**Hand-over after the visit: washer for 96-well microplates**

The customer supplies assay laboratories that wash plates by hand. They want a bench microplate washer that empties and refills the wells by program. Volume: 1,500 a year.

**Plates**
- Footprint 127.76 x 85.48 mm, each ±0.25; 14.4 mm high; wells 11 mm deep at 9 mm pitch.
- Put in and taken out from above by hand, with nothing to clamp.
- Magnetic beads in round and V-bottom wells must survive the wash.

**Washing**
- Empty a full plate and refill it with 300 µl a well within 2 minutes.
- Dose steps of 100 µl or finer; at most 5 µl left after emptying.
- Choice of four liquids. Supply two vessels of at least 2 l, and a waste vessel of at least 4 l that is carried full by hand.

**Bench**
- At most 420 mm deep over the rear fittings, 310 wide and 210 high when closed. Nothing may travel out past the front.
- At most 7.5 kg without vessels.
- 100 to 240 V, at most 75 W. Rear connections for USB-B and five level sensors with 3.5 mm plugs.

**Use and abuse**
- The plate is covered while running. The cover opens with one hand, under 5 N, and stays open.
- A hand may lean with 50 N on whatever stands over the plate; nothing may stay bent.
- A trapped finger must feel no more than 50 N.
- Touching a well's floor must not damage the machine.
- A spilled plate, 30 ml, must not reach mains parts.
- Buffer salts, detergent and ethanol; 15 to 35 °C.
- Whatever holds the plate, and whatever enters the wells, comes off for cleaning without tools.
- IEC 61010-1 applies.

## Design

## What the two minutes and the plate demand

A full refill is 96 x 0.3 = 28.8 ml. Serving one well at a time leaves 120 / 96 = 1.25 s to move, descend, empty, rise and fill. Serving a column of eight leaves 10 s. The wells span 11 x 9 = 99 mm.

The other cases that set sizes are 50 N on the head, 30 ml on the deck, and a full waste canister of about 60 N.

## Choices that fix the layout

| Question | Chosen | Alternative | Why it loses |
|---|---|---|---|
| Wells per stop | 8 needle pairs | 1 pair | 1.25 s a well |
| | | 96 pairs | 192 needles to keep clear |
| What travels | plate, under a fixed column | head, over a fixed plate | the lift, its motor and the hoses would have to travel |
| Plate location | open nest and sprung pusher | close nest | sized for the largest plate, it still leaves the smallest 0.5 mm loose |
| Needle contact | arm resting by its weight | rigid arm | the lift's motor, or with a loose saddle the whole lift's weight, would press on the needles |
| Dosing | counted pump strokes | pressure and a timed valve | the dose would change with hose and needle resistance |

The moving plate costs length: carrier and trough 171.5 mm, travel 135 mm, column 54 mm, about 360 mm in all. That fits, and the carrier's front never passes the housing's.

## Holding a plate without a clamp

The nest is 128.4 x 86.2 mm, so the largest plate still has 0.39 mm of play lengthwise. A small acetal lever at the rear right corner presses the plate against the front and left walls. At the loading position a peg on the deck holds the lever open. As the carrier moves back, the lever leaves the peg and closes, with an estimated 2.4 to 4.1 N. A screw at its pivot would need a tool for cleaning, so the lever turns on a plain 3 mm pin. The carrier's skin, 0.5 mm above, keeps it down; with the carrier off, it lifts off. The pocket for its spring opens downward to let it, and a drop of glue keeps the spring in the slide.

The carrier runs on one 8 mm bar at its right. Its left edge glides on four set screws, which also level it. A dowel and a fork 90 mm apart square it to the slide. One thumb screw holds it down.

The belt moves 40 mm a turn. The motor's 0.26 N m therefore gives 0.26 / 0.00637 = 41 N at most, which also limits the carrier's force on a finger.

## Reaching the floor without bending needles

Raised, the suction tips stand 118.5 mm above the bench. A plate in the nest tops out at 105.9. Even one standing on the magnets' tops reaches only 117.7. The 25 mm stroke brings the tips to 2 mm above the nest's seat, while the wells' floors lie at 3.4 mm.

The dispense tips end 12.5 mm higher than the suction tips. With the long needles on an 11 mm deep floor, the short ones stay 1.5 mm above the plate, so the carrier can shift the long ones across the well.

The arm hinges on the lift's saddle and lies on a height screw 53 mm ahead of its pin. A needle that touches simply lifts it, with about 1 N. By hand it swings up 105 degrees and leans on two stops.

With 50 N on the middle of the head, the pin takes 50 x 124.5 / 53 = 117 N. The arm is weakest where its web ends, 45 mm from the pin: 117 x 45 / 88 mm³ = 60 MPa, against about 190 MPa yield.

## Even doses, and beads that stay

The metering pump gives 0.4 ml a stroke, or 50 µl a well. At 5 ml/s the refill takes 5.8 s of pumping. Water leaves the 0.6 mm needles at 2.2 m/s but moves at only about 0.3 m/s in the 4 mm supply bore, so pressure along the bore hardly differs.

For beads, a loose plate with 24 magnets lies in the nest. Each magnet stands between four wells and draws the beads aside.

## Keeping a spill from the mains

Spread over the open deck, 30 ml stands 30,000 / (366 x 147) = 0.56 mm deep. The rims around the openings there are 1.5 mm high. Only the lift's opening has none at its rear edge, and what enters there falls on the wet side. Below, a steel spine runs the length of the floor and is sealed to floor and rear panel. Pumps and valves stand on its left, beside drain slots; mains, supply and boards on its right. The spine also carries the belt drive and the guide bar. The holes for the bar's two posts straddle it, so liquid that topped their rims would run down the dry side. A rubber ring grips each post, lies on the rim and closes the hole.

## Pieces and how they are made

At 1,500 a year, moulds suit the large curved housings and the carrier. The frame is cut and folded, and small precise pieces are machined.

| Pieces | Material | Process | What it asks |
|---|---|---|---|
| Base, cover; hood | PC-ABS V0; PC-ABS | injection moulding | 3 mm walls, 1 degree draft |
| Carrier | acetal | injection moulding | 2 mm skin, cored from below |
| Caps, canister handle | PP | injection moulding | unscrewing cores for caps; eyes drilled |
| Bottles, canister | HDPE | blow moulding | round corners, coarse thread |
| Chassis, spine, side rail, lift bracket | stainless 304 | laser and bend | threads only in 3 mm sheet |
| Arm | aluminium 5052 | laser and bend | holes clear of folds |
| Magnet plate, slide, saddle, arm rest, belt clamp | aluminium 6061 | milling; magnet plate anodised | round inside corners |
| Manifold; pusher | PVC; acetal | milling | bores drilled through and plugged |
| Guide bar; posts, axle, hood pins | stainless 303 | grinding; turning | plain diameters, milled flats |
| Needles | stainless 316 | cut from tube | stock sizes, deburred |

Bought: both stepper motors, belt and pulleys, miniature rail, pumps, valves, bubble sensor, display, mains inlet with switch and fuse, and a 50 W, 24 V supply. Both pumps and two valves take 12 + 6 + 5 = 23 W, which leaves 27 W for the motors and electronics.

## Building from the floor up

1. Chassis: feet, supply, inlet, main board and valve block.
2. Lift, pumps, then the spine with its drive and posts; side rail, valve and sensor; seal the spine.
3. Cover with keypad and display onto the base; both onto the chassis; a rubber ring over each post.
4. Slide on its bar, then the carrier. Level it and lock the glide screws through holes in the floor.
5. Arm rest, arm, and the manifold with its needles.
6. Hood, magnet plate, vessels.

## Check against the brief

| Target | Verdict |
|---|---|
| 1,500 a year | processes chosen for it; not costed |
| Plate size, pitch, hand loading | met with the hood open: finger notches, lever held open |
| Beads kept | to be tested |
| 2 minutes a plate | to be tested; pumping takes 5.8 s |
| Steps of 100 µl | met: 50 µl; accuracy to be tested |
| 5 µl residue | to be tested |
| Four liquids; 2 l and 4 l vessels | met: four inlets, two 2.5 l bottles, 5 l canister; the strength of its handle and trunnions under 60 N is not shown yet and must be worked out, then tested |
| 420 x 310 x 210 mm | met: 376 x 275 x 188 |
| Nothing past the front | met: the carrier reaches 360.5 mm from the rear, the housing 366 |
| 7.5 kg | met as drawn: 6.6 kg, which leaves 0.9 kg for the longer hood, its switch and the nut's guide pins |
| Mains, 75 W | met: the supply takes 100 to 240 V; 50 / 0.77 = 65 W, and such supplies do better than 77 % |
| USB and five level sensors | met: one USB-B socket and five 3.5 mm jacks at the rear |
| Plate covered while running | missed in part: at the first column about 90 mm of the plate stands out ahead of the hood; the needles stay under it. The hood must reach forward over the whole plate, even with the trough under the needles; its opening force, lean and strength under 50 N must then be worked out again |
| Cover under 5 N, stays open | the short hood takes an estimated 1 N and leans past centre; the longer one is still to be worked out |
| 50 N on the head | arm met for a push in the middle, 60 MPa; a push on the head's end, the column and the closed hood, to be tested |
| Finger under 50 N | carrier met for steady force, 41 N; its impact to be tested. Lift missed between arm rest and trough: at 2 mm a turn and about 30 % efficiency, a motor of the same size gives 41 x 20 x 0.3 = 246 N. The saddle must rest loose on the lift nut, so that only weight presses. The nut then needs guide pins longer than the 25 mm stroke to keep it from turning, and the lower stop, now the nut's screws, another place: both still to be worked out. Whether weight alone brings the saddle down is to be tested |
| Floor contact | met: the arm lifts at about 1 N |
| 30 ml spill | rims hold it when spread, 0.56 mm; a sudden splash and seepage under the cover and the post rings to be tested |
| Liquids, 15 to 35 °C | to be tested |
| Tool-free cleaning | thumb screws met, one for the carrier and two for the head; undoing the head's hose nut by hand to be tested. Lever met: it lifts off its pin once the carrier is off; pressing it back against its spring by hand to be tested |
| IEC 61010-1 | to be tested |

Weak spots, accepted unless a change is named:
- No sensor sees a missing plate, an open hood or a lifted arm. A switch must stop motors and pumps while the hood is open; it cannot close over a lifted arm. Without it the washer can run uncovered, which the brief forbids. Its place on the longer hood and its circuit on the main board are still to be worked out. Without a plate, a refill runs 28.8 ml over the carrier; whether a plate sensor must prevent that stays open until the buyer is asked.
- A flat-bottom plate is not located on the magnet plate.
- The head may dip by an estimated 1.7 mm under 50 N, but the needles clear a plate on the magnets by only 0.8 mm. The hood's switch must therefore keep the carrier still while a hand can reach the head.
- A cap takes 3.5 turns, and its hoses must come off first.

I have yet to put the longer hood, its switch and the loose saddle into the model below. I release nothing until all three are in.

design.py (build123d, millimetres) builds the pieces and their assembly, and ends with product, the parts list, where each made piece names the folder of its shop programs. Its other words: bodies: what moves as one, the first standing still; joins: how the copies of a body hold; joints: a tree, each at 0 in the pose drawn; stops: copies that meet at the end of a range; couples: gears, screws, belts and cables; followers: pushed along until they touch; springs: their two ends; cables: drawn only; order: each copy with the way it comes from, and how far; show: about six seconds of the product at work; in_place: wound, tied or threaded where it sits; yearly: how many are made in a year; spec: the ratings, loads, sizes and flows of such a product; harnesses: wires and cables with their ends, holds and runs, cut to length. Part 1 of 3:

FILE: design.py
"""Strip washer for 96-well microplates. x runs from the rear to the front, y from the left side, z up from the bench."""
import math
from collections import namedtuple

from build123d import *


UP, DOWN, FRONT, REAR, RIGHT, LEFT = (0, 0, 1), (0, 0, -1), (1, 0, 0), (-1, 0, 0), (0, 1, 0), (0, -1, 0)
ON = (Align.CENTER, Align.CENTER, Align.MIN)
CUT, KEEP = Mode.SUBTRACT, Mode.INTERSECT
THREAD_PITCH = {3: 0.5, 4: 0.7, 6: 1}
M3_CLEAR = 3.4

# Base and cover
DEPTH, WIDTH, SKIRT_Z, DECK_Z, WALL, DRAFT, CORNER, EDGE = 366, 275, 4, 81, 3, 1, 5, 1
LEAN = (DECK_Z - SKIRT_Z) * math.tan(math.radians(DRAFT))  # the walls stand so far in at the deck
RIM, REAR_LIP_Z = 1.5, 68
INSIDE_R, SHUT_OFF = 1.2, 3  # the base's inside corners, which clear the rear panel's edges; the lean of window edges, where a mould's halves shut
TOWER_Y, TOWER_WALL = 148, 3.4
ARCH_X, ARCH_TOP, ARCH_R, SEAM_R, COVER_BEVEL = 62, 179, 540, 500, (8, 4)
COVER_NOSE = (351, 95), (364.6, 83.5)
COVER_Y = (TOWER_Y + WIDTH - LEAN) / 2
ARCH, COVER_SEAM_R = Location((ARCH_X, COVER_Y, ARCH_TOP - ARCH_R), (90, 0, 0)), SEAM_R + 0.2
LIFT_OPENING = (4.4, 42), (24, 106)
WIRE_OPENING = (-1, 82), (165, 258)
PILLARS, PILLAR_L = [(60, 14), (352, 40), (352, 260), (142, 260)], 60
COVER_PILLAR_L, BOSS_D, INSERT_D, INSERT_L = 80, 8, 4, 5
COVER_BOSSES = [(x, COVER_Y + side * 40, z) for x, z in ((96, DECK_Z + COVER_PILLAR_L), (322, DECK_Z)) for side in (-1, 1)]
GLIDE_X, GLIDE_Y, GLIDE_Z, GLIDE_HOLE = (136, 208, 280, 334), 15, 87, 7.5  # set screws on which the carrier's left edge glides
SPANNER_HOLE = 11.5  # in the floor, for the socket that locks a glide screw once the carrier is level

# Hood, about its pivot
PIVOT_X, PIVOT_Z, HOOD_Y, HOOD_HALF, HOOD_TILT = 14, 96, 73.25, 72.5, 4
HOOD_REAR, HOOD_REAR_EDGE, LOBE_R, LOBE_DROP, HOOD_LOW = -13, 12.5, 13, 1.7, -24
HOOD_APEX, HOOD_R, HOOD_BEVEL = (46, 87.5), 480, (12, 3.5)
HOOD_FRONT, HOOD_FRONT_R, HOOD_FRONT_LEAN, HOOD_BROW = 216.5, 600, 5.5, ((207.5, 55), (197, 63.5))
HOOD_ARCH = [(11, -8.6), (27, 4.5), (45, 13.5), (68, 20), (94, 23.5), (155, 26), (220, 24.3)]
HOOD_GROOVE, GROOVE_W, GROOVE_DEEP = [(-16, 76.5), (100, 60), (200, 23.5)], 1.2, 0.8
SCOOP_REAR, SCOOP_HALF, SCOOP_FOOT, SCOOP_TIP = (-12, 84), 47, (92, 78.5), (150, 76.1)
SCOOP_W, BANK, BANK_DEEP = 130, (11, -6.25), 8  # two sloping banks carry the wall from the scoop up to the bevels
HOOD_FOOT_X = 48  # the right wall stands on the deck up to here
PIVOT_HOLE, PIN_D, PIN_BORE, JOURNAL_L, PIN_PRESS = 6.4, 6, 4.5, 3, 0.06
LUG_Y, LUG_T, LUG_R = HOOD_HALF - WALL - 0.6, 6, 6.5
PIN_L = JOURNAL_L + LUG_T

# Keypad, about the middle of its plate
PAD_X, PAD_L, PAD_W, PAD_T, PAD_SUNK = 191, 74, 98, 1.5, 1.7
FOIL_T = 0.28
KEY_SLOT, KEY_H = (26, 68), 11  # the foil flexes over a slot in the plate, just clear of the switches
PAD_TILT = math.degrees(math.asin((PAD_X - ARCH_X) / ARCH_R))
PAD = Pos(ARCH_X, COVER_Y, ARCH_TOP - ARCH_R) * Rot(0, PAD_TILT, 0) * Pos(0, 0, ARCH_R - PAD_SUNK)
LCD_X, WINDOW, PAD_POST_L = -15, (13, 57), 10
PANE, PANE_T = (22, 69), 2  # it lies on the display's bezel
KEY_X, KEY_Y, KEY_R, KEY_RISE, KEY_TRAVEL = 14.5, (-24, -8, 8, 24), 6.5, 1.1, 0.25
LCD_HOLES = [(LCD_X + x, y) for x in (-15.5, 15.5) for y in (-37.5, 37.5)]
KEY_BOARD, KEY_HOLES, BOARD_T = (KEY_X - 10, KEY_X + 18, 43), [(KEY_X, -39), (KEY_X, 39)], 1.6

# Labware: SBS plate, wells 96, SBS nest
SBS_L, SBS_W, SBS_FLANGE, WELL_PITCH, NEST_L, NEST_W = 127.76, 85.48, 7.62, 9, 128.4, 86.2
PLATE_X, PLATE_Y, NEST_Z = 288, 59, 91.5
LEAD_IN = 0.9  # round the nest's mouth
NEST_X = PLATE_X + SBS_L / 2 - NEST_L, PLATE_X + SBS_L / 2  # the front wall and the left wall are the datums
NEST_Y = PLATE_Y - SBS_W / 2, PLATE_Y - SBS_W / 2 + NEST_W
STEP_L, STEP_W, STEP_H, STEP_KEY, PLATE_R = 116, 73, 3.2, 6, 1.6
POCKET_D, POCKET_DEEP, MAGNET_D, MAGNET_L, MAGNET_PROUD, MAGNET_SEAT = 5.3, 7, 6.35, 9.5, 1, 6.45
PLATE_H = SBS_FLANGE + STEP_H

# Carrier
CARRIER_X, CARRIER_Y, CARRIER_Z, SKIN = (201.5, 360), (6, 138), (87.5, 97.5), 2
SHOULDER_Z, RAIL_Y, RAIL_Z, SKIN_R = 100, 119, 100.5, SKIN / 2
NEST_RELIEF = (NEST_X[0] + 1.5, NEST_Z - SKIN_R), (NEST_X[0] + 3.5, NEST_Z)
NOTCH_X, NOTCH_Z = ((252, 324), (240, 324)), 94.5  # left and right; the right one ends ahead of the pusher
TROUGH_X, TROUGH_HALF, TROUGH_Z, TROUGH_FLOOR, SHELF_Z = 188.5, 38.5, 111, 93, (105, 102)
CARRIER_SCREW, CARRIER_DOWEL, DOWEL_D, DOWEL_L, DOWEL_DEEP = (208, 110), (208, 117), 3, 10, 6
REGISTER_X, REGISTER_PLAY = (295, 301), 0.15  # a fork under the rail straddles the slide and squares the carrier
BAR_X, BAR_Y, BAR_Z, BAR_D, BAR_PLAY, BAR_FLAT, FLAT_L = (58, 364), 128.5, 91.5, 8, 0.04, 3, 9
TRAVEL = (-134.5, 0.5)
SLIDE_X, SLIDE_HALF, SLIDE_Z, WING_X, WING_Y = (204, 304), 7, 85, 246, 105.5
WING_Z, SLIDE_TOP = CARRIER_Z[1] - SKIN, RAIL_Z - SKIN - 0.7
BUSH_D, BUSH_L, POST_D, POST_Z, POST_SCREW_Z, DECK_PLAY = 10, 10, 8, 53, (57, 71), 1.25
POST_RING_D, POST_RING_T = 14, 1.5  # it grips the post, lies on the rim and closes the post's hole in the deck
POST_X = SLIDE_X[0] + TRAVEL[0] - POST_D / 2, SLIDE_X[1] + TRAVEL[1] + POST_D / 2  # the posts are the end stops
POST_SCREWS = [(x, z) for x in POST_X for z in POST_SCREW_Z]

# Pusher, about its pivot: a sprung lever that presses the plate's corner toward both datums. As the carrier comes out, a peg on the deck swings it clear
PUSHER_AT, PUSHER_TURN, PUSHER_SWING = (232.5, 115.3), 37, (-8.1, 16)
PUSHER = Pos(PUSHER_AT) * Rot(0, 0, PUSHER_TURN)
PUSHER_L, PUSHER_HALF, PUSHER_Z, HEEL_X = 18, 4.5, (84, 95), -6.5
LEDGE_X, LEDGE_Z, BACK_Y, PEG_X, PEG_D, PEG_H = -5, 89.5, 7, -14.5, 4, 5.5
SPRING_X, SPRING_Y, SPRING_Z, SPRING_SEAT = -13, (2.5, 14), 90.5, 4.6
SPRING_D, SPRING_WIRE, SPRING_COILS, SPRING_FREE, SPRING_L = 4.2, 0.5, 12, 18, SPRING_Y[1] - SPRING_Y[0]

# Chassis and rear panel
SHEET_T, BRACKET_T, ARM_T, FLOOR_UNDER, PANEL_X = 1.5, 3, 2, 8, 4.5
FLOOR_Z, PANEL_IN = FLOOR_UNDER + SHEET_T, PANEL_X + SHEET_T
CHASSIS_Y, PANEL_Z, FLOOR_END = (5.5, 269.5), (74, 134), DEPTH - 5
SOCKET_Z, USB_Y, DIN_Y, JACK_Y = 23, 259.5, 242.5, [226 - 15 * k for k in range(5)]
MAINS_Y, MAINS_Z, MAINS_CUT, EARTH_Y = 205, 110, (47.5, 27.5), 245
SELECTOR_Y, SELECTOR_Z, WASTE_Y, WASTE_Z = 105, 46, 22, 24
INLETS = [(SELECTOR_Y + y, SELECTOR_Z + z) for z in (-8, 8) for y in (-8, 8)]
FEET = [(x, y) for x in (25, DEPTH - 25) for y in (32, WIDTH - 32)]
BOARD_X, BOARD_Y, BOARD_Z = (6.5, 131.5), (153, 268), 16
BOARD_HOLES, USB_LEGS = [(x, y) for x in (32, 126) for y in (158, 263)], [(14.3, USB_Y + y) for y in (-6, 6)]
DIN_PINS = [(8.5, -1.3), (8.5, 1.3), (8.5, -3.4), (8.5, 3.4), (11, -3.4), (11, 3.4)]  # mini-DIN 6, from the socket's face
DIN_LEGS, JACK_PINS, LEG_HOLE, DIN_HOLE, JACK_HOLE = [(4.7, 0), (5.5, -6.75), (5.5, 6.75)], [(11, 0), (4, 0)], 2.3, 0.9, 1.5
SUPPLY_AT, SUPPLY_PILLAR_L, SUPPLY_HOLES = (265, 213), 25, [(x, y) for x in (-27, 27) for y in (-31, 31)]
PANEL_CLIP, FLOOR_CLIP, CLIP_PILLAR_L, CLIP_D, CLIP_T, CLIP_REACH = (215, 88), (175, 226), 50, 6, 1.2, 11  # they hold the mains wires
SELECTOR_HOLES = [(SELECTOR_Y, 22), (SELECTOR_Y, SELECTOR_Z)]
VALVE_AT, BUBBLE_AT, HOSE_Z = (145, 83), (95, 99), 22
UNIT_HOLES = [(x + dx, y) for x, y in (VALVE_AT, BUBBLE_AT) for dx in (-6, 6)]
Pump = namedtuple("Pump", "x y length width port_z hose pins")
DISPENSE_PUMP, SUCTION_PUMP, BUFFER_H = Pump(218, 90, 70, 34, 10, 3, 4), Pump(165, 49, 90, 40, 22, 4, 2), 8
PUMP_FEET = [(p.x + x, p.y + side * (p.width / 2 - 4)) for p in (DISPENSE_PUMP, SUCTION_PUMP) for x in (4, p.length - 4) for side in (-1, 1)]
SIDE_X, SIDE_Y, SIDE_Z, SIDE_TAB, SIDE_HOLES = (124, 346), (8, 26), 76, 24, [(x, 14) for x in (165, 236, 307)]
TONGUE_X, TONGUE_Z = 14, 38  # the side rail reaches back to the lift bracket's cheek, and takes the column's moment

# Mains switch, about its rocker's pivot. For each pole, a sprung plunger in a stem of the rocker clicks over the ridge of a contact blade
ROCKER_AT, ROCKER_TILT, ROCKER_FOOT, ROCKER_W, WELL_W, POLE_Y = (0, 14, 2), 9, (8.2, -3), 12.6, 13, (-3.2, 3.2)
STUB_D, STUB_L, STEM_D, STEM_BORE, STEM_L = 1.6, 1.2, 4, 2.5, 10.5
RIDGE_DEEP, RIDGE_SLOPE, BLADE_HALF, BLADE_W, BLADE_T = 12, 15, 5, 4.8, 0.6
PLUNGER_D, PLUNGER_L, PLUNGER_TRAVEL, NOSE_R = 2.4, 6, 1, 0.6
BLADE_END_Z = -RIDGE_DEEP - BLADE_HALF * math.tan(math.radians(RIDGE_SLOPE))
NOSE_REACH = (RIDGE_DEEP * math.cos(math.radians(RIDGE_SLOPE)) - NOSE_R) / math.cos(math.radians(RIDGE_SLOPE + ROCKER_TILT))
CLICK_WIRE, CLICK_RATE, CLICK_FREE, CLICK_L = 0.3, 0.8, 8.7, NOSE_REACH + NOSE_R - PLUNGER_L  # the plunger's spring

# Carrier drive
SPINE_X, SPINE_Y, SPINE_FOOT, SPINE_Z = (PANEL_IN + SHEET_T, FLOOR_END), 126, 18, 77
SPINE_HOLES = [(24 + 80 * k, SPINE_Y + 12) for k in range(5)]
GROMMETS, GROMMET_HOLE, GROMMET_BORE = [(112, 36), (66, 36)], 12, 6
MOTOR_S, MOTOR_L, MOTOR_P, MOTOR_BOSS = 42.3, 34, 31, 22  # NEMA 17
MOTOR_HOLES = [(a * MOTOR_P / 2, b * MOTOR_P / 2) for a in (-1, 1) for b in (-1, 1)]
PULLEY_X, IDLER_X, BELT_Y, BELT_Z, PULLEY_D, BELT_T, BELT_LEAD = 265, 85, 115.5, 54, 12.22, 0.63, 40
CLAMP_X, CLAMP_L, CLAMP_W, CLAMP_T, CLAMP_POST, CLAMP_HOLE_Y, BELT_SQUEEZE = 241, 20, 17, 5, (8, 6), 5.5, 0.1
CLAMP_Z = BELT_Z + PULLEY_D / 2 + BELT_T - BELT_SQUEEZE / 2
CARRIER_EYE = (235, 63)  # the home sensor sees the belt clamp's foot over the last 16 of the way out
AXLE = [(0, 0), (5, 0), (5, 5.5), (3.2, 5.5), (3.2, 6), (2.48, 6), (2.48, 15.2), (2, 15.2), (2, 15.95), (2.48, 15.95), (2.48, 16.9), (2.18, 17.2), (0, 17.2)]

# Lift
LIFT_X, LIFT_HALF, LIFT_MOTOR_Z, LIFT_TOP, SHELF_X, LEAD_SCREW_L, STROKE = 30.5, 24, 44.5, 166, 54, 60, (-25, 0.6)
CHEEK_X, CHEEK_Z, CHEEK_SCREWS = (20, 100), 53, [(x, 61) for x in (21, 31, 83, 93)]
LIFT_HOLES = [(PLATE_Y + side * 19, z) for side in (-1, 1) for z in (56, 64)]
GUIDE_X, GUIDE_L, GUIDE_H, BLOCK_Z, BLOCK_L = PANEL_IN + BRACKET_T, 110, 10, 137, 39.9
GUIDE_HOLES = [BLOCK_Z + BLOCK_L / 2 + STROKE[1] + 2.75 - 20 * k for k in range(6)]  # the head in the first is the upper stop
BLOCK_HOLES = [(PLATE_Y + y, BLOCK_Z + z) for y in (-7.5, 7.5) for z in (-8, 8)]
# The saddle always reaches through the deck, so no gap closes on a finger. At the lower stop its nut's screws land on the motor's boss.
SADDLE_X, SADDLE_HALF, SADDLE_Z = (GUIDE_X + GUIDE_H, 40.5), 14, (78, 158)
NUT_HOLES, LIFT_EYE = [(LIFT_X, PLATE_Y + y) for y in (-8, 8)], (PLATE_Y + 11.5, SADDLE_Z[0] - 1.5)  # the saddle uncovers the eye as it comes home
# The arm lies on a screw that sets the needles' height. Raised, it leans past centre on two stops.
HINGE_X, HINGE_Z, HINGE_D, HINGE_WASHER_T, ARM_SWING, ARM_DROP, ARM_WEB_X = 25, 151, 4, 0.8, 105, 7, (70, 207)
TAIL_L, TAIL_DROP, ARM_END_W = 14, 3, 42
ARM_STOP = Vector(1.5 - TAIL_L, -TAIL_DROP - 2.75).rotate(Axis.Z, ARM_SWING) + (HINGE_X, HINGE_Z)
REST_X, REST_W, REST_Z, REST_FOOT, HEIGHT_SCREW_X = (SADDLE_X[1], 84), 24, (143, 155), 13, 78
REST_HOLES = [(PLATE_Y + y, 150.5) for y in (-7, 7)]

HEAD_X, HEAD_HALF, HEAD_Z = (193, 212), 49, (137, SADDLE_Z[1])
Way = namedtuple("Way", "bore_x bore_z bore_d port_y needle_x needle_d seat_d tip_z top_z")
SUCTION, DISPENSE = Way(207, 152.5, 5, 90, 208, 1.6, IN / 16, 118.5, 148), Way(204.2, 142.7, 4, 81, 205, 1.2, 3 * IN / 64, 131, 140.2)
NEEDLE_Y, NEEDLE_WALL = [PLATE_Y + WELL_PITCH * (k - 3.5) for k in range(8)], 0.3
# A needle is pressed, under 1 % tight, home against a shoulder, which sets its height. Glue in a cup on the dry outside then locks it
NEEDLE_SHOULDER, CUP_GAP, CUP_DEEP = 0.2, 0.2, 1
THUMB_SCREWS, SEAT_D, SEAT_DEEP = [(200, PLATE_Y + y) for y in (-14, 14)], 8.4, 0.8
PORT_L, PLUG_L = 8, 14
PLUG = [(0, -PLUG_L), (2.5, -PLUG_L), (3, 0.5 - PLUG_L), (3, 0), (4.75, 0), (4.75, 4), (0, 4)]
PLUG_SLOT = 1.5, 1.8

# Bottles
BOTTLE_D, BOTTLE_SHOULDER, BOTTLE_H, BOTTLE_WALL = 134, 208, 238, 1.8
CAN_L, CAN_W, CAN_SHOULDER, CAN_H, CAN_R, CAN_EDGE = 195, 135, 234, 276, 28, 18
NECK_D, NECK_PITCH, NECK_THREAD = 90, 4, 14
CAP_D, CAP_DEEP, CAP_WALL, CAP_RIBS, CAP_HOLES, CAP_HOLE = 97, 24, 2.5, 12, (-20, 20), 8.2
SEAL_D, SEAL_T, SEAL_BORE, SEAL_SQUEEZE = NECK_D + 0.2, 2, 78, 0.55
BOTTLES, CAN = [Pos(-100, 292), Pos(-52, 425) * Rot(0, 0, 75)], Pos(32, 580) * Rot(0, 0, 25)
CAPS = [place * Pos(0, 0, h + SEAL_T - SEAL_SQUEEZE) for place, h in zip([*BOTTLES, CAN], (BOTTLE_H, BOTTLE_H, CAN_H))]
DIP_D, DIP_BORE, DIP_L, BARB_L, UNION_THREAD = 5, 3, 210, 10, 8
# The canister's bail is sprung over two headed trunnions on the neck, and lies folded on the shoulder
BAIL_Z, BAIL_HALF, BAIL_T, BAIL_W, EYE_R = 243.5, 53, 3.5, 14, 8.5
BAIL_REACH, BAIL_CORNER, BAIL_RIB, EYE_D, TRUNNION_D, TRUNNION_BOSS, TRUNNION_HEAD = 80, 20, 8, 10.5, 10, 14, 11.2
SHOULDER_EDGE = Vector(BAIL_Z - CAN_SHOULDER + CAN_EDGE, CAN_W / 2 - CAN_EDGE)
BAIL_DROOP = math.degrees(math.acos((CAN_EDGE + BAIL_W / 2) / SHOULDER_EDGE.length) - math.atan2(SHOULDER_EDGE.Y, SHOULDER_EDGE.X))
BAIL = CAN * Location((0, 0, BAIL_Z), (-BAIL_DROOP, 0, 0))

# A drilled hole; tap is the length of its thread, ream the reamer's size, flat a square floor.
Bore = namedtuple("Bore", "at along d depth tap ream flat", defaults=(0, 0, False))
# Sheet folded along a line of its outer faces, which turns to the left; the inner radius is t.
Fold = namedtuple("Fold", "line t plane length")


def at(point, way=UP):
    return Location(Plane(origin=point, z_dir=way))


def point(place, local=(0, 0, 0)):
    return list((place * Pos(local)).position)


def heading(place, local):
    return list(Vector(point(place, local)) - place.position)


def about(middle, size):
    return middle - size / 2, middle + size / 2


def block(x, y, z, r=0, taper=0):
    """A block between limits, x and y taken at z[0]. It narrows toward z[1], which may lie below."""
    with BuildPart() as solid:
        with BuildSketch():
            RectangleRounded(x[1] - x[0], y[1] - y[0], r) if r else Rectangle(x[1] - x[0], y[1] - y[0])
        extrude(amount=abs(z[1] - z[0]), taper=taper)
    return Location((sum(x) / 2, sum(y) / 2, z[0]), (180 * (z[1] < z[0]), 0, 0)) * solid.part


def turned(profile):
    with BuildPart() as solid:
        with BuildSketch(Plane.XZ):
            Polygon(*profile, align=None)
        revolve(axis=Axis.Z)
    return solid.part


def tube(d, bore, length, z=0):
    return turned([(bore / 2, z), (d / 2, z), (d / 2, z + length), (bore / 2, z + length)])


def across(outline, y):
    """An outline in x and z, drawn out between two y."""
    with BuildPart() as solid:
        with BuildSketch(Plane.XZ.offset(-y[0])):
            Polygon(*outline, align=None)
        extrude(amount=y[1] - y[0], dir=RIGHT)
    return solid.part


def arch(x, top, radius, y, bevel, inset):
    """A wheel about y whose bevelled rim is the top of a housing."""
    r, side = radius - inset, inset * math.tan(math.atan2(bevel[1], bevel[0]) / 2)
    rim = [(0, y[0] - bevel[0] + side), (r - 2 * bevel[1], y[0] - bevel[0] + side), (r, y[0] + bevel[0] + side)]
    return Location((x, 0, top - radius), (-90, 0, 0)) * Rot(0, 0, 90) * turned(rim + [(a, sum(y) - b) for a, b in rim[::-1]])


def facet(low, high, inset):
    """The plane through two points in x and z, facing the front."""
    return Plane(origin=(low[0], 0, low[1]), z_dir=(high[1] - low[1], 0, low[0] - high[0])).offset(-inset)


def hollow_of(body, wall):
    """The room inside a shell, its corners round by half the wall."""
    with BuildPart() as room:
        add(body(1.5 * wall))
        offset(amount=wall / 2)
    return room.part


def bent(line, t, plane, length):
    with BuildPart() as solid:
        with BuildSketch(plane):
            with BuildLine():
                FilletPolyline(*line, radius=2 * t)
                offset(amount=t, side=Side.LEFT)
            make_face()
        extrude(amount=length)
    return solid.part


def drilled(bores):
    cuts = [(b, b.ream or b.d - bool(b.tap) * THREAD_PITCH.get(b.d, 0), b.depth) for b in bores] + [(b, b.d, b.tap) for b in bores if b.tap]
    return [Solid.make_cylinder(d / 2, depth, Plane(origin=b.at, z_dir=b.along)) for b, d, depth in cuts]


def sheet_taps(points, along, t, d=3):
    return [Bore(p, along, d, t, t) for p in points]


# ---------------------------------------------------------------- Mouldings

LUG_BORES = [Bore((PIVOT_X, HOOD_Y + y - 0.2, PIVOT_Z), RIGHT, 5.8, LUG_T + 1, ream=PIN_D) for y in (-LUG_Y, LUG_Y - LUG_T)]
SLOT_X = CLAMP_X + TRAVEL[0] - CLAMP_POST[0] / 2 - DECK_PLAY, CLAMP_X + TRAVEL[1] + CLAMP_POST[0] / 2 + DECK_PLAY


def base_body():
    with BuildPart() as body:
        add(block((0, DEPTH), (0, WIDTH), (SKIRT_Z, DECK_Z), CORNER, DRAFT))
        fillet(body.edges().group_by(Axis.Z)[-1], EDGE)
        with BuildPart() as walls:  # the two arched walls under the cover
            add(block((0, DEPTH), (TOWER_Y - LEAN, WIDTH), (SKIRT_Z, ARCH_TOP), CORNER, DRAFT))
            add(block((CORNER + 1, DEPTH - 2 * CORNER), about(TOWER_Y, 2 * WALL), (DECK_Z - WALL, DECK_Z)))
            fillet(walls.edges().sort_by_distance((DEPTH / 2, TOWER_Y, DECK_Z))[0], INSIDE_R)
            left, right, top = TOWER_Y + TOWER_WALL - 1, WIDTH - LEAN - TOWER_WALL + 1, ARCH_TOP + 16
            with BuildPart(mode=CUT) as bay:
                add(block((PANEL_X - 1.3, DEPTH), (left, right), (top, DECK_Z), 0, 0.5))
                fillet(bay.edges().filter_by_position(Axis.Z, 0, top - 1), INSIDE_R)
            add(block((-9, DEPTH), (left + 5, right - 5), (top, DECK_Z), 0, 0.5), mode=CUT)  # two lips hold the rear panel against the mains plug's pull
            with Locations(ARCH):
                Cylinder(SEAM_R, WIDTH, mode=KEEP)
        for side in (-1, 1):  # hinge lugs
            add(block(about(PIVOT_X, 2 * LUG_R), about(HOOD_Y + side * (LUG_Y - LUG_T / 2), LUG_T), (DECK_Z, PIVOT_Z + LUG_R), 0, 0.6))
        with BuildSketch(Plane.XY.offset(DECK_Z)):  # rims keep spills out of the openings
            add(deck_openings(RIM))
        extrude(amount=RIM)
        with Locations(PUSHER * Pos(PEG_X, -PUSHER_HALF - PEG_D / 2, DECK_Z)):  # the peg that opens the pusher
            Cone(PEG_D / 2 + 0.05, PEG_D / 2 - 0.05, PEG_H, align=ON)
    return body.part


def deck_openings(grown):
    with BuildSketch() as openings:
        with Locations(*[(x, GLIDE_Y) for x in GLIDE_X]):
            Circle(GLIDE_HOLE / 2 + grown)
        with Locations(*[(x, BAR_Y) for x in POST_X]):
            Circle(POST_D / 2 + DECK_PLAY + grown)
        with Locations((sum(SLOT_X) / 2, BELT_Y)):
            Rectangle(SLOT_X[1] - SLOT_X[0] + 2 * grown, CLAMP_POST[1] + 2 * (DECK_PLAY + grown))
        x, y = LIFT_OPENING
        with Locations((x[0] + grown, y[0] - grown)):
            Rectangle(x[1] - x[0], y[1] - y[0] + 2 * grown, align=Align.MIN)
    return openings.sketch


def base_windows():  # the rear panel fills them
    lean = (DECK_Z - SKIRT_Z) * math.tan(math.radians(SHUT_OFF))
    return [block((-9, PANEL_IN + lean), (y, WIDTH - 5), (SKIRT_Z, z), 0, SHUT_OFF) for y, z in ((6, REAR_LIP_Z), (TOWER_Y + TOWER_WALL + 1 - lean, DECK_Z))]


def base_moulding():
    under = DECK_Z - WALL
    with BuildPart() as base:
        add(base_body())
        with BuildPart(mode=CUT) as hollow:
            add(block((WALL, DEPTH - WALL), (WALL, WIDTH - WALL), (SKIRT_Z, under), 3, DRAFT))
            fillet(hollow.edges().group_by(Axis.Z)[-1], INSIDE_R)
        add(base_windows(), mode=CUT)
        passage = (PANEL_X - 0.3 - LEAN, PANEL_IN + 0.5 + LEAN), (TOWER_Y + TOWER_WALL + 0.1 - LEAN, WIDTH - TOWER_WALL - 0.1)
        add(block(*passage, (SKIRT_Z, DECK_Z + INSIDE_R), 2.4, DRAFT), mode=CUT)  # the rear panel passes through the deck
        add(block(*WIRE_OPENING, (under, DECK_Z), 5), mode=CUT)
        with BuildSketch(Plane.XY.offset(DECK_Z + RIM)):
            add(deck_openings(0))
            with Locations(*[p[:2] for p in COVER_BOSSES]):
                Circle(M3_CLEAR / 2)
        extrude(amount=-2 * WALL, mode=CUT)
        with Locations(*[(x, y, FLOOR_Z + PILLAR_L) for x, y in PILLARS]):
            Cone(BOSS_D / 2, BOSS_D / 2 + 0.2, under - FLOOR_Z - PILLAR_L, align=ON)
            Cone(INSERT_D / 2, INSERT_D / 2 - 0.08, under - FLOOR_Z - PILLAR_L, align=ON, mode=CUT)
            Cylinder(INSERT_D / 2, INSERT_L, align=ON, mode=CUT)
    return base.part


def make_base():
    with BuildPart() as base:
        add(base_moulding())
        add(drilled(LUG_BORES), mode=CUT)
    return base.part


def over_pad(x, y, depth):
    """What lies over a part of the keypad, down to a depth below its plate's face; its walls stand along the mould's pull."""
    x = [(PAD * Pos(v, 0, -PAD_T)).position.X for v in x]
    with BuildPart() as room:
        add(block((x[0] - 0.3, x[1] + 0.3), (COVER_Y + y[0] - 0.3, COVER_Y + y[1] + 0.3), (ARCH_TOP, ARCH_TOP - 45), 2, 0.6))
        split(bisect_by=Plane(PAD).offset(-depth))
    return room.part


def cover_body(inset):
    with BuildPart() as body:
        add(block((inset, DEPTH - inset), (TOWER_Y - LEAN + inset, WIDTH - inset), (SKIRT_Z, ARCH_TOP + 1), 0 if inset else CORNER, DRAFT))
        add(arch(ARCH_X, ARCH_TOP, ARCH_R, (TOWER_Y + 1, WIDTH - LEAN - 1), COVER_BEVEL, inset), mode=KEEP)
        split(bisect_by=facet(*COVER_NOSE[::-1], inset), keep=Keep.BOTTOM)
        split(bisect_by=Plane.XY.offset(DECK_Z - 6 - inset))
        if not inset:
            add(over_pad(about(0, PAD_L + 1.2), about(0, PAD_W + 0.4), PAD_T), mode=CUT)
    return body.part


def make_cover():
    with BuildPart() as cover:
        add(cover_body(0))
        with BuildPart(mode=CUT):
            add(hollow_of(cover_body, WALL))
            with BuildPart(mode=CUT):  # the ledge under the keypad
                x = [(PAD * Pos(v, 0, 0)).position.X for v in about(0, PAD_L + 6)]
                add(block(x, about(COVER_Y, PAD_W + 5), (ARCH_TOP + 1, ARCH_TOP - 45), 3, 0.6))
                split(bisect_by=Plane(PAD).offset(-PAD_T - 2.2))
        with Locations(ARCH):
            Cylinder(COVER_SEAM_R, WIDTH, mode=CUT)
        split(bisect_by=Plane.XY.offset(DECK_Z))
        add(over_pad((-PAD_L / 2 + 2.5, PAD_L / 2 - 5), about(0, PAD_W - 12), 9), mode=CUT)
        for x, y, z in COVER_BOSSES:
            high = ARCH_TOP - ARCH_R + math.sqrt((ARCH_R - WALL) ** 2 - (x - ARCH_X) ** 2) - z
            with BuildPart():
                with Locations((x, y, z)):
                    Cone(BOSS_D / 2 - 0.3, BOSS_D / 2 + 0.1, high + 5, align=ON)
                    Cone(INSERT_D / 2, INSERT_D / 2 - 0.35, high + 5, align=ON, mode=CUT)
                    Cylinder(INSERT_D / 2, INSERT_L, align=ON, mode=CUT)
                with Locations(ARCH):
                    Cylinder(ARCH_R - WALL / 2, WIDTH, mode=KEEP)
    return cover.part


def hood_body(inset):
    low = HOOD_LOW - inset
    spread = -low * math.tan(math.radians(DRAFT)) - inset
    with BuildPart() as body:
        add(block((HOOD_REAR - spread, 230), about(0, 2 * (HOOD_HALF + spread)), (low, 95), 0, DRAFT))
        r0, r1 = (HOOD_FRONT_R - inset - z * math.tan(math.radians(HOOD_FRONT_LEAN)) for z in (low, 95))
        add(Location((HOOD_FRONT - HOOD_FRONT_R, 0, 0), (0, 0, 180)) * turned([(0, low), (r0, low), (r1, 95), (0, 95)]), mode=KEEP)
        if not inset:
            fillet([e for e in body.edges() if abs(e.tangent_at(0).Z) > 0.9], 4)
        add(arch(*HOOD_APEX, HOOD_R, about(0, 2 * HOOD_HALF - 3), HOOD_BEVEL, inset), mode=KEEP)
        split(bisect_by=facet(*HOOD_BROW, inset), keep=Keep.BOTTOM)
        with BuildPart(mode=CUT):  # the V-shaped scoop: a floor and two flanks
            add(block((-20, 170), about(0, 2 * HOOD_HALF), (60, 100)))
            foot, tip = (Vector(x, 0, z) for x, z in (SCOOP_FOOT, SCOOP_TIP))
            left, right = (Vector(SCOOP_REAR[0], side * SCOOP_HALF, SCOOP_REAR[1] - 0.5) for side in (-1, 1))
            for a, b in ((right, left), (left, tip), (tip, right)):
                split(bisect_by=Plane(origin=foot, z_dir=(a - foot).cross(b - foot)).offset(-inset))
            add(arch(HOOD_APEX[0], HOOD_APEX[1] - BANK_DEEP, HOOD_R - BANK_DEEP, about(0, SCOOP_W), BANK, inset), mode=CUT)
    return body.part


def hood_groove(length):
    """The groove along the left side, with the room outside it."""
    with BuildPart() as groove:
        with BuildSketch(Plane.XZ.offset(HOOD_HALF - 5)):
            with BuildLine():
                ThreePointArc(*HOOD_GROOVE)
                offset(amount=GROOVE_W / 2)
            make_face()
        extrude(amount=length)
        split(bisect_by=Plane(origin=(0, GROOVE_DEEP - HOOD_HALF, 0), z_dir=(0, -1, math.tan(math.radians(DRAFT)))))
    return groove.part


HOOD_BORES = [Bore((0, side * (HOOD_HALF + 0.2), 0), (0, -side, 0), PIVOT_HOLE, WALL + 1) for side in (-1, 1)]


def hood_side(half):
    """The side view: lobe and arch, and on the right a foot."""
    deck = [Vector(x, DECK_Z - PIVOT_Z).rotate(Axis.Z, -HOOD_TILT) for x in (HOOD_FOOT_X - 12, HOOD_FOOT_X)]
    with BuildPart() as side:
        with BuildSketch(Plane.XZ):
            with BuildLine():
                Spline(*HOOD_ARCH)
                Polyline(HOOD_ARCH[-1], (220, 95), (-15, 95), (-15, HOOD_REAR_EDGE), (-LOBE_R, -LOBE_DROP))
                ThreePointArc((-LOBE_R, -LOBE_DROP), (0, -LOBE_DROP - LOBE_R), HOOD_ARCH[0])
            make_face()
        extrude(amount=half, both=True)
        add(across([(0, 0), (0, -LOBE_DROP - LOBE_R + 1), *[(p.X, p.Y) for p in deck], (HOOD_FOOT_X + 25, 30)], (0, half)))
    return side.part


def hood_window():  # between the lobes
    lean = (HOOD_REAR_EDGE - HOOD_LOW) * math.tan(math.radians(SHUT_OFF))
    return block((-50, -5), about(0, 2 * (HOOD_HALF - WALL - 0.1 + lean)), (HOOD_LOW, HOOD_REAR_EDGE), 4, SHUT_OFF)


def hood_moulding():
    with BuildPart() as hood:
        add(hood_body(0))
        add(hollow_of(hood_body, WALL), mode=CUT)
        add(hood_side(HOOD_HALF + 2), mode=KEEP)
        add([hood_window(), hood_groove(10)], mode=CUT)
    return hood.part


def make_hood():
    with BuildPart() as hood:
        add(hood_moulding())
        add(drilled(HOOD_BORES), mode=CUT)
    return hood.part


def carrier_body(inset):
    (x0, x1), (y0, y1), low = [(a + inset, b - inset) for a, b in (CARRIER_X, CARRIER_Y)] + [GLIDE_Z if inset else CARRIER_Z[0]]
    with BuildPart() as body:
        add(block((x0, x1), (y0, y1), (low, RAIL_Z - inset), 4 - inset, DRAFT))
        add(block((NEST_X[0] - 1.5 - inset, DEPTH), (0, RAIL_Y + inset), (RAIL_Z, CARRIER_Z[1] - inset), 0, DRAFT), mode=CUT)
        add(block((0, PLATE_X), (0, RAIL_Y + inset), (RAIL_Z, SHOULDER_Z - inset), 0, DRAFT), mode=CUT)
        if not inset:
            add(nest(LEAD_IN, (CARRIER_Z[1], CARRIER_Z[1] - 2), 35), mode=CUT)
            with BuildPart() as trough:
                add(block((TROUGH_X, NEST_X[0]), about(PLATE_Y, 2 * TROUGH_HALF), (low, TROUGH_Z), 3, DRAFT))
                chamfer(trough.edges().group_by(Axis.Z)[-1], 0.6)
        mouth = NEST_Z + 0.3 / math.tan(math.radians(DRAFT))
        add(nest(inset + 0.3, (mouth, NEST_Z - inset), DRAFT), mode=CUT)
        with BuildPart(mode=CUT) as relief:  # the foot of the trough's wall is rounded below the plate's seat
            add(nest(inset + 0.3, (mouth, NEST_Z - SKIN_R - inset), DRAFT))
            split(bisect_by=facet(*NEST_RELIEF, -inset), keep=Keep.BOTTOM)
            if not inset:
                fillet(relief.edges().group_by(Axis.Z)[0].sort_by(Axis.X)[0], SKIN_R)
        with BuildPart(mode=CUT):  # finger notches
            for (a, b), y in zip(NOTCH_X, ((0, PLATE_Y), (PLATE_Y, WIDTH))):
                a, b = a - inset / 2, b + inset / 2
                add(across([(a, NOTCH_Z - inset), (b, NOTCH_Z - inset), (b + 3, RAIL_Z), (a - 3, RAIL_Z)], y))
            add(block((0, DEPTH), (0, RAIL_Y + inset), (RAIL_Z, NEST_Z - inset), 0, DRAFT), mode=KEEP)
        with BuildPart(mode=CUT) as basin:  # the priming trough, with a shallow shelf behind
            wall = SKIN + 0.1 - inset
            add(block((TROUGH_X + wall, NEST_X[0] - wall - 0.2), about(PLATE_Y, 2 * (TROUGH_HALF - wall)), (TROUGH_Z, TROUGH_FLOOR - inset), 0, DRAFT))
            if not inset:
                add(under_shelf(SKIN), mode=CUT)
                fillet(basin.edges().filter_by_position(Axis.Z, 0, TROUGH_Z - 1), SKIN_R)
        if not inset:  # the foot of the rail
            fillet(body.edges().filter_by(Axis.X).filter_by_position(Axis.Y, RAIL_Y - 1, RAIL_Y).filter_by_position(Axis.Z, NOTCH_Z - 1, SHOULDER_Z - 1), SKIN_R)
    return body.part


def nest(grown, z, taper):  # SBS nest
    return block(*[(a - grown, b + grown) for a, b in (NEST_X, NEST_Y)], z, 0, taper)


def under_shelf(grown):
    x, lean = CARRIER_X[0] + grown, (SHELF_Z[1] - CARRIER_Z[0]) * math.tan(math.radians(DRAFT))
    with BuildPart() as room:
        add(across([(TROUGH_X - 1, SHELF_Z[0] + grown), (x + lean, SHELF_Z[1] + grown), (x, CARRIER_Z[0]), (TROUGH_X - 1, CARRIER_Z[0])], about(PLATE_Y, 2 * TROUGH_HALF + 2)))
        fillet(room.edges().filter_by(Axis.Y).sort_by(Axis.X)[-1], SKIN_R + grown)
    return room.part


def carrier_windows():
    """For the guide bar, and for the pusher."""
    return [block((CARRIER_X[0] - 2, CARRIER_X[1] + 2), about(BAR_Y, BAR_D + 1.9), (CARRIER_Z[0], BAR_Z + BAR_D / 2 + 1.5), 0, SHUT_OFF),
            PUSHER * Rot(0, 0, PUSHER_SWING[1]) * block((-PUSHER_L - 1.4, 0), (-PUSHER_HALF - 0.9, BACK_Y), (CARRIER_Z[0], WING_Z), 0, SHUT_OFF)]


def make_carrier():
    runner = [(NEST_X[0], NEST_Z - SKIN), (NEST_X[0] + 8, GLIDE_Z), (NEST_X[1] - 8, GLIDE_Z), (NEST_X[1], NEST_Z - SKIN)]
    with BuildPart() as carrier:
        add(carrier_body(0))
        add(hollow_of(carrier_body, SKIN), mode=CUT)
        add(under_shelf(0), mode=CUT)
        add(across(runner, (NEST_Y[0] - SKIN + 0.2, NEST_Y[0])))
        add(carrier_windows(), mode=CUT)
        add(block(REGISTER_X, (RAIL_Y + 1, CARRIER_Y[1] - 1), (RAIL_Z - 1, WING_Z), 0, DRAFT))
        add(block(REGISTER_X, about(BAR_Y, 2 * SLIDE_HALF + REGISTER_PLAY), (WING_Z, SLIDE_TOP)), mode=CUT)
        for place, d in ((CARRIER_SCREW, M3_CLEAR), (CARRIER_DOWEL, DOWEL_D + 0.1)):
            with Locations((*place, WING_Z)):
                Cone(3, 3.1, SHOULDER_Z - CARRIER_Z[1] + 1, align=ON)
                Cone(d / 2 + 0.05, d / 2, RAIL_Z - WING_Z, align=ON, mode=CUT)
    return carrier.part


def make_bottle_cap():
    """The origin lies in the ceiling."""
    r, top = CAP_D / 2, CAP_WALL + 2
    with BuildPart() as cap:
        add(turned([(0, 0), (NECK_D / 2, 0), (NECK_D / 2, -4 - NECK_THREAD), (NECK_D / 2 + 0.8, -CAP_DEEP), (r + 2.5, -CAP_DEEP), (r + 2.4, 2 - CAP_DEEP), (r, 2.5 - CAP_DEEP), (r - 0.8, 0.5),
                    (r - 3, CAP_WALL), (r - 8, CAP_WALL), (r - 8.3, top), (r - 10, top), (r - 10.3, CAP_WALL), (0, CAP_WALL)]))
        with Locations((0, 0, 2 - CAP_DEEP)), PolarLocations(r - 0.3, CAP_RIBS):
            Cone(2, 1.5, CAP_DEEP - 1.5, align=ON)
        with Locations(*[(x, 0) for x in CAP_HOLES]):
            Hole(CAP_HOLE / 2)
    return cap.part


def bottle_body(inset):
    r, neck = BOTTLE_D / 2 - inset, NECK_D / 2 - inset
    with BuildPart() as body:
        with BuildSketch(Plane.XZ) as side:
            Polygon((0, inset), (r, inset), (r, BOTTLE_SHOULDER - 16 - inset * 0.5), (neck, BOTTLE_SHOULDER - inset * 0.5), (neck, BOTTLE_H), (0, BOTTLE_H), align=None)
            for corner, radius in (((r, 0), 14 - inset), ((r, BOTTLE_SHOULDER - 16), 30 - inset), ((neck, BOTTLE_SHOULDER), 4 + inset)):
                fillet(side.vertices().sort_by_distance(corner)[0], radius)
        revolve(axis=Axis.Z)
    return body.part


def canister_body(inset):
    with BuildPart() as body:
        add(block(about(0, CAN_L - 2 * inset), about(0, CAN_W - 2 * inset), (inset, CAN_SHOULDER - inset), CAN_R - inset))
        fillet(body.edges().group_by(Axis.Z)[0] + body.edges().group_by(Axis.Z)[-1], CAN_EDGE - inset)
        add(tube(NECK_D - 2 * inset, 0, CAN_H - CAN_SHOULDER + inset, CAN_SHOULDER - inset))
        fillet(body.edges().sort_by_distance((NECK_D / 2 - inset, 1, CAN_SHOULDER - inset))[0], 3 + inset)
        inner, outer = BAIL_HALF - 0.4, BAIL_HALF + BAIL_T + 0.4
        with BuildSketch(Plane.XY.offset(BAIL_Z)):  # the trunnions
            Polygon((0, 0), (outer + 4, 0), (outer + 4, TRUNNION_D / 2 - 1.5), (outer, TRUNNION_HEAD / 2), (outer, TRUNNION_D / 2),
                    (inner, TRUNNION_D / 2), (inner, TRUNNION_BOSS / 2 - 0.6), (inner - 2, TRUNNION_BOSS / 2), (0, TRUNNION_BOSS / 2), align=None)
            mirror(about=Plane.YZ)
            mirror(about=Plane.XZ)
            if inset:
                offset(amount=-inset)
            split(bisect_by=Plane.XZ)
        revolve(axis=Axis((0, 0, BAIL_Z), FRONT))
    return body.part


def make_supply_bottle():
    with BuildPart() as bottle:
        add(bottle_body(0))
        add(bottle_body(BOTTLE_WALL), mode=CUT)
    return bottle.part


def make_waste_canister():
    with BuildPart() as canister:
        add(canister_body(0))
        add(canister_body(BOTTLE_WALL), mode=CUT)
    return canister.part


EYE_BORES = [Bore((side * (BAIL_HALF + BAIL_T), 0, 0), (-side, 0, 0), EYE_D, BAIL_T + 1) for side in (-1, 1)]


def handle_moulding():
    with BuildPart() as bail:
        with BuildSketch():  # the strap
            RectangleRounded(2 * (BAIL_HALF + BAIL_T), 2 * (BAIL_REACH + BAIL_T), BAIL_CORNER + BAIL_T)
            RectangleRounded(2 * BAIL_HALF, 2 * BAIL_REACH, BAIL_CORNER, mode=CUT)
        extrude(amount=EYE_R + 1, both=True, taper=DRAFT)
        with BuildSketch():  # the rib, deepest along the grip
            RectangleRounded(2 * (BAIL_HALF + BAIL_T + 2), 2 * (BAIL_REACH + BAIL_T + BAIL_RIB), BAIL_CORNER + BAIL_RIB)
            RectangleRounded(2 * BAIL_HALF + BAIL_T, 2 * BAIL_REACH + BAIL_T, BAIL_CORNER + BAIL_T / 2, mode=CUT)
            split(bisect_by=Plane.XZ.offset(-EYE_R), keep=Keep.BOTTOM)
        extrude(amount=1.5, both=True)
        with BuildSketch(Plane.YZ):  # eyes and legs
            Circle(EYE_R)
            Rectangle(2 * BAIL_REACH, BAIL_W, align=(Align.MIN, Align.CENTER))
        extrude(amount=CAN_L / 2, both=True, mode=KEEP)
    return bail.part


def make_canister_handle():
    with BuildPart() as handle:
        add(handle_moulding())
        add(drilled(EYE_BORES), mode=CUT)
    return handle.part


def make_cap_seal():
    return tube(SEAL_D, SEAL_BORE, SEAL_T, -SEAL_T)


def make_dip_tube():
    return tube(DIP_D, DIP_BORE, DIP_L, -DIP_L)


# ---------------------------------------------------------------- Sheet

CHASSIS_FOLD = Fold([(PANEL_X, PANEL_Z[1]), (PANEL_X, FLOOR_UNDER), (FLOOR_END, FLOOR_UNDER)], SHEET_T, Plane.XZ.offset(-CHASSIS_Y[1]), CHASSIS_Y[1] - CHASSIS_Y[0])
SUPPLY_SCREWS = [(SUPPLY_AT[0] + x, SUPPLY_AT[1] + y) for x, y in SUPPLY_HOLES]
FLOOR_SCREWS = SPINE_HOLES + SIDE_HOLES + UNIT_HOLES

def make_chassis():
    with BuildPart() as chassis:
        add(bent(*CHASSIS_FOLD))
        add(block((0, 9), (0, TOWER_Y + TOWER_WALL + 0.8), PANEL_Z), mode=CUT)
        with BuildSketch(Plane.XY.offset(FLOOR_UNDER)):
            with Locations(*FLOOR_SCREWS, *SUPPLY_SCREWS, *PILLARS, *FEET, *PUMP_FEET, FLOOR_CLIP):
                Circle(M3_CLEAR / 2)
            with Locations(*[(x, GLIDE_Y) for x in GLIDE_X]):
                Circle(SPANNER_HOLE / 2)
            with Locations(*BOARD_HOLES):
                Circle(2.1)
            with Locations((315, 205)), GridLocations(0, 9, 1, 6):
                SlotOverall(30, 3.5)  # air inlet
            with Locations((DEPTH / 2, BELT_Y)), GridLocations(48, 0, 7, 1):
                SlotOverall(30, 5)  # drains of the wet side
        extrude(amount=SHEET_T, mode=CUT)
        with BuildSketch(Plane.YZ.offset(PANEL_X)):
            with Locations((USB_Y, SOCKET_Z)):
                RectangleRounded(13, 12, 0.8)
            with Locations((MAINS_Y, MAINS_Z)):
                RectangleRounded(*MAINS_CUT, 1.5)
            with Locations((COVER_Y, 128.5)), GridLocations(26, 0, 4, 1):
                SlotOverall(20, 3)  # air outlet
            for d, points in ((16, [(DIN_Y, SOCKET_Z)]), (8.4, [(y, SOCKET_Z) for y in JACK_Y]), (4, [(EARTH_Y, MAINS_Z)]), (8.2, [(WASTE_Y, WASTE_Z)]),
                              (7, INLETS), (M3_CLEAR, [*SELECTOR_HOLES, *LIFT_HOLES, PANEL_CLIP, (PLATE_Y, GUIDE_HOLES[-1])])):
                with Locations(*points):
                    Circle(d / 2)
        extrude(amount=SHEET_T, mode=CUT)
    return chassis.part


SIDE_FOLD = Fold([(SIDE_Y[0], FLOOR_Z), (SIDE_Y[1], FLOOR_Z), (SIDE_Y[1], SIDE_Z), (SIDE_Y[0], SIDE_Z)], BRACKET_T, Plane.YZ.offset(SIDE_X[0]), SIDE_X[1] - SIDE_X[0])
SIDE_TAPS = sheet_taps([(x, y, FLOOR_Z) for x, y in SIDE_HOLES], UP, BRACKET_T) + sheet_taps([(x, GLIDE_Y, SIDE_Z) for x in GLIDE_X], DOWN, BRACKET_T, 4)


def make_side_rail():
    web, clear = Plane.XZ.offset(-SIDE_Y[1]), 2 * BRACKET_T + 0.5
    with BuildPart() as rail:
        add(bent(*SIDE_FOLD))
        add(block((TONGUE_X, SIDE_X[0]), (SIDE_Y[1] - BRACKET_T, SIDE_Y[1]), (TONGUE_Z, SIDE_Z - clear)))
        ends = [SIDE_X[0], *[v for x, _ in SIDE_HOLES for v in about(x, SIDE_TAB)], SIDE_X[1]]
        for x in zip(ends[::2], ends[1::2]):  # the foot is three tabs, clear of the glide nuts' socket
            add(block(x, SIDE_Y, (FLOOR_Z, FLOOR_Z + clear)), mode=CUT)
        with BuildSketch(web):
            with Locations(*CHEEK_SCREWS):
                Circle(M3_CLEAR / 2)
            with Locations((250, (FLOOR_Z + SIDE_Z) / 2)), GridLocations(60, 0, 3, 1):
                RectangleRounded(48, 30, 8)
        extrude(amount=BRACKET_T, mode=CUT)
        add(drilled(SIDE_TAPS), mode=CUT)
    return rail.part


EYE_SCREW = 7  # from a home sensor's eye to its screw
SPINE_FOLD = Fold([(SPINE_Y, SPINE_Z), (SPINE_Y, FLOOR_Z), (SPINE_Y + SPINE_FOOT, FLOOR_Z)], BRACKET_T, Plane.YZ.offset(SPINE_X[0]), SPINE_X[1] - SPINE_X[0])
SPINE_TAPS = sheet_taps([(x, y, FLOOR_Z) for x, y in SPINE_HOLES], UP, BRACKET_T) + sheet_taps([(CARRIER_EYE[0] - EYE_SCREW, SPINE_Y, CARRIER_EYE[1])], RIGHT, BRACKET_T)


def make_spine():  # carries the belt drive and the guide bar, and walls the wet side off over the whole floor
    with BuildPart() as spine:
        add(bent(*SPINE_FOLD))
        with BuildSketch(Plane.XZ.offset(-SPINE_Y)):
            with Locations((PULLEY_X, BELT_Z)):
                Circle(MOTOR_BOSS / 2 + 0.1)
                with Locations(*MOTOR_HOLES):
                    Circle(M3_CLEAR / 2)
            with Locations((IDLER_X, BELT_Z)):
                SlotCenterToCenter(4, M3_CLEAR)  # tightens the belt
            for d, points in ((GROMMET_HOLE, GROMMETS), (5, [CARRIER_EYE]), (M3_CLEAR, POST_SCREWS)):
                with Locations(*points):
                    Circle(d / 2)
        extrude(amount=-BRACKET_T, mode=CUT)
        add(drilled(SPINE_TAPS), mode=CUT)
    return spine.part


LIFT_FOLD = Fold([(PANEL_IN, LIFT_TOP), (PANEL_IN, LIFT_MOTOR_Z), (SHELF_X, LIFT_MOTOR_Z)], BRACKET_T, Plane.XZ.offset(-PLATE_Y - LIFT_HALF), 2 * LIFT_HALF)
CHEEK_FOLD = Fold([(PANEL_IN, PLATE_Y), (PANEL_IN, SIDE_Y[1]), (CHEEK_X[1], SIDE_Y[1])], BRACKET_T, Plane.XY.offset(CHEEK_Z), LIFT_TOP - CHEEK_Z)
LIFT_BORES = sheet_taps([(PANEL_IN, y, z) for y, z in LIFT_HOLES + [(PLATE_Y, z) for z in GUIDE_HOLES] + [(LIFT_EYE[0] + EYE_SCREW, LIFT_EYE[1])]], FRONT, BRACKET_T)
LIFT_BORES += sheet_taps([(x, SIDE_Y[1], z) for x, z in CHEEK_SCREWS], RIGHT, BRACKET_T)
LIFT_BORES += [Bore((LIFT_X + x, PLATE_Y + y, LIFT_MOTOR_Z), UP, M3_CLEAR, BRACKET_T + 1) for x, y in MOTOR_HOLES]


def make_lift_bracket():
    with BuildPart() as bracket:
        add([bent(*LIFT_FOLD), bent(*CHEEK_FOLD)])
        add(block(CHEEK_X, (0, PLATE_Y), (SIDE_Z, LIFT_TOP)), mode=CUT)
        with BuildSketch(Plane.XY.offset(LIFT_MOTOR_Z)):
            with Locations((LIFT_X, PLATE_Y)):
                Circle(MOTOR_BOSS / 2 + 0.1)
        extrude(amount=BRACKET_T, mode=CUT)
        add(drilled(LIFT_BORES), mode=CUT)
    return bracket.part


ARM_HALF, ARM_TOP = SADDLE_HALF + HINGE_WASHER_T + ARM_T, SADDLE_Z[1] + ARM_T
ARM_X, ARM_Y, ARM_LOW = HINGE_X - TAIL_L, about(PLATE_Y, 2 * ARM_HALF), HINGE_Z - ARM_DROP
ARM_FOLD = Fold([(ARM_Y[1], ARM_LOW), (ARM_Y[1], ARM_TOP), (ARM_Y[0], ARM_TOP), (ARM_Y[0], ARM_LOW)], ARM_T, Plane.YZ.offset(ARM_X), HEAD_X[0] + ARM_T - ARM_X)
ARM_BORES = [Bore((HINGE_X, PLATE_Y - ARM_HALF, HINGE_Z), RIGHT, 3.9, 2 * ARM_HALF, ream=HINGE_D + 0.05)]


def make_arm():
    (left, right), low, fold = ARM_Y, ARM_LOW, 2 * ARM_T + 0.5
    with BuildPart() as arm:
        add(bent(*ARM_FOLD))
        add(block((0, ARM_WEB_X[0]), (left, right), (ARM_TOP - fold, ARM_TOP)), mode=CUT)
        add(block((0, HINGE_X - ARM_DROP), (left, right), (low, HINGE_Z - TAIL_DROP)), mode=CUT)
        for y in ((left, left + fold), (right - fold, right)):  # the flanges' ends locate the manifold
            add(block((HEAD_X[0], DEPTH), y, (low, ARM_TOP)), mode=CUT)
        add(block((HEAD_X[0] + ARM_T, ARM_WEB_X[1]), about(PLATE_Y, ARM_END_W), (ARM_TOP - ARM_T, ARM_TOP)))
        with Locations(*[(x, y, ARM_TOP) for x, y in THUMB_SCREWS]):
            Hole(2.1)
        add(drilled(ARM_BORES), mode=CUT)
    return arm.part


def make_keypad_plate():
    with BuildPart() as plate:
        with BuildSketch():
            RectangleRounded(PAD_L, PAD_W, 2)
            with Locations((LCD_X, 0)):
                RectangleRounded(PANE[0] + 0.4, PANE[1] + 0.4, 1, mode=CUT)
            with Locations(*LCD_HOLES, *KEY_HOLES):
                Circle(2.1, mode=CUT)
            with Locations((KEY_X, 0)):
                RectangleRounded(*KEY_SLOT, 8, mode=CUT)
        extrude(amount=-PAD_T)
    return plate.part


def make_display_pane():
    with BuildPart() as pane:
        with BuildSketch():
            RectangleRounded(*PANE, 1)
        extrude(amount=-PANE_T)
    return pane.part


def foil_form(rise):
    """The embossing tool, or with rise the foil's outer face."""
    with BuildPart() as form:
        add(block(about(0, PAD_L), about(0, PAD_W), (-1, rise), 2))
        with BuildSketch(Plane.XY.offset(rise)) as keys:
            with Locations(*[(KEY_X, y) for y in KEY_Y]):
                RegularPolygon(KEY_R + 1.5 + rise, 3, rotation=180)
            fillet(keys.vertices(), 1.5)
        extrude(amount=KEY_RISE, taper=45)
    return form.part


def make_keypad_foil():
    with BuildPart() as foil:
        add(foil_form(FOIL_T))
        add(foil_form(0), mode=CUT)
        add(block(about(LCD_X, WINDOW[0]), about(0, WINDOW[1]), (-1, 1), 1), mode=CUT)
    return foil.part
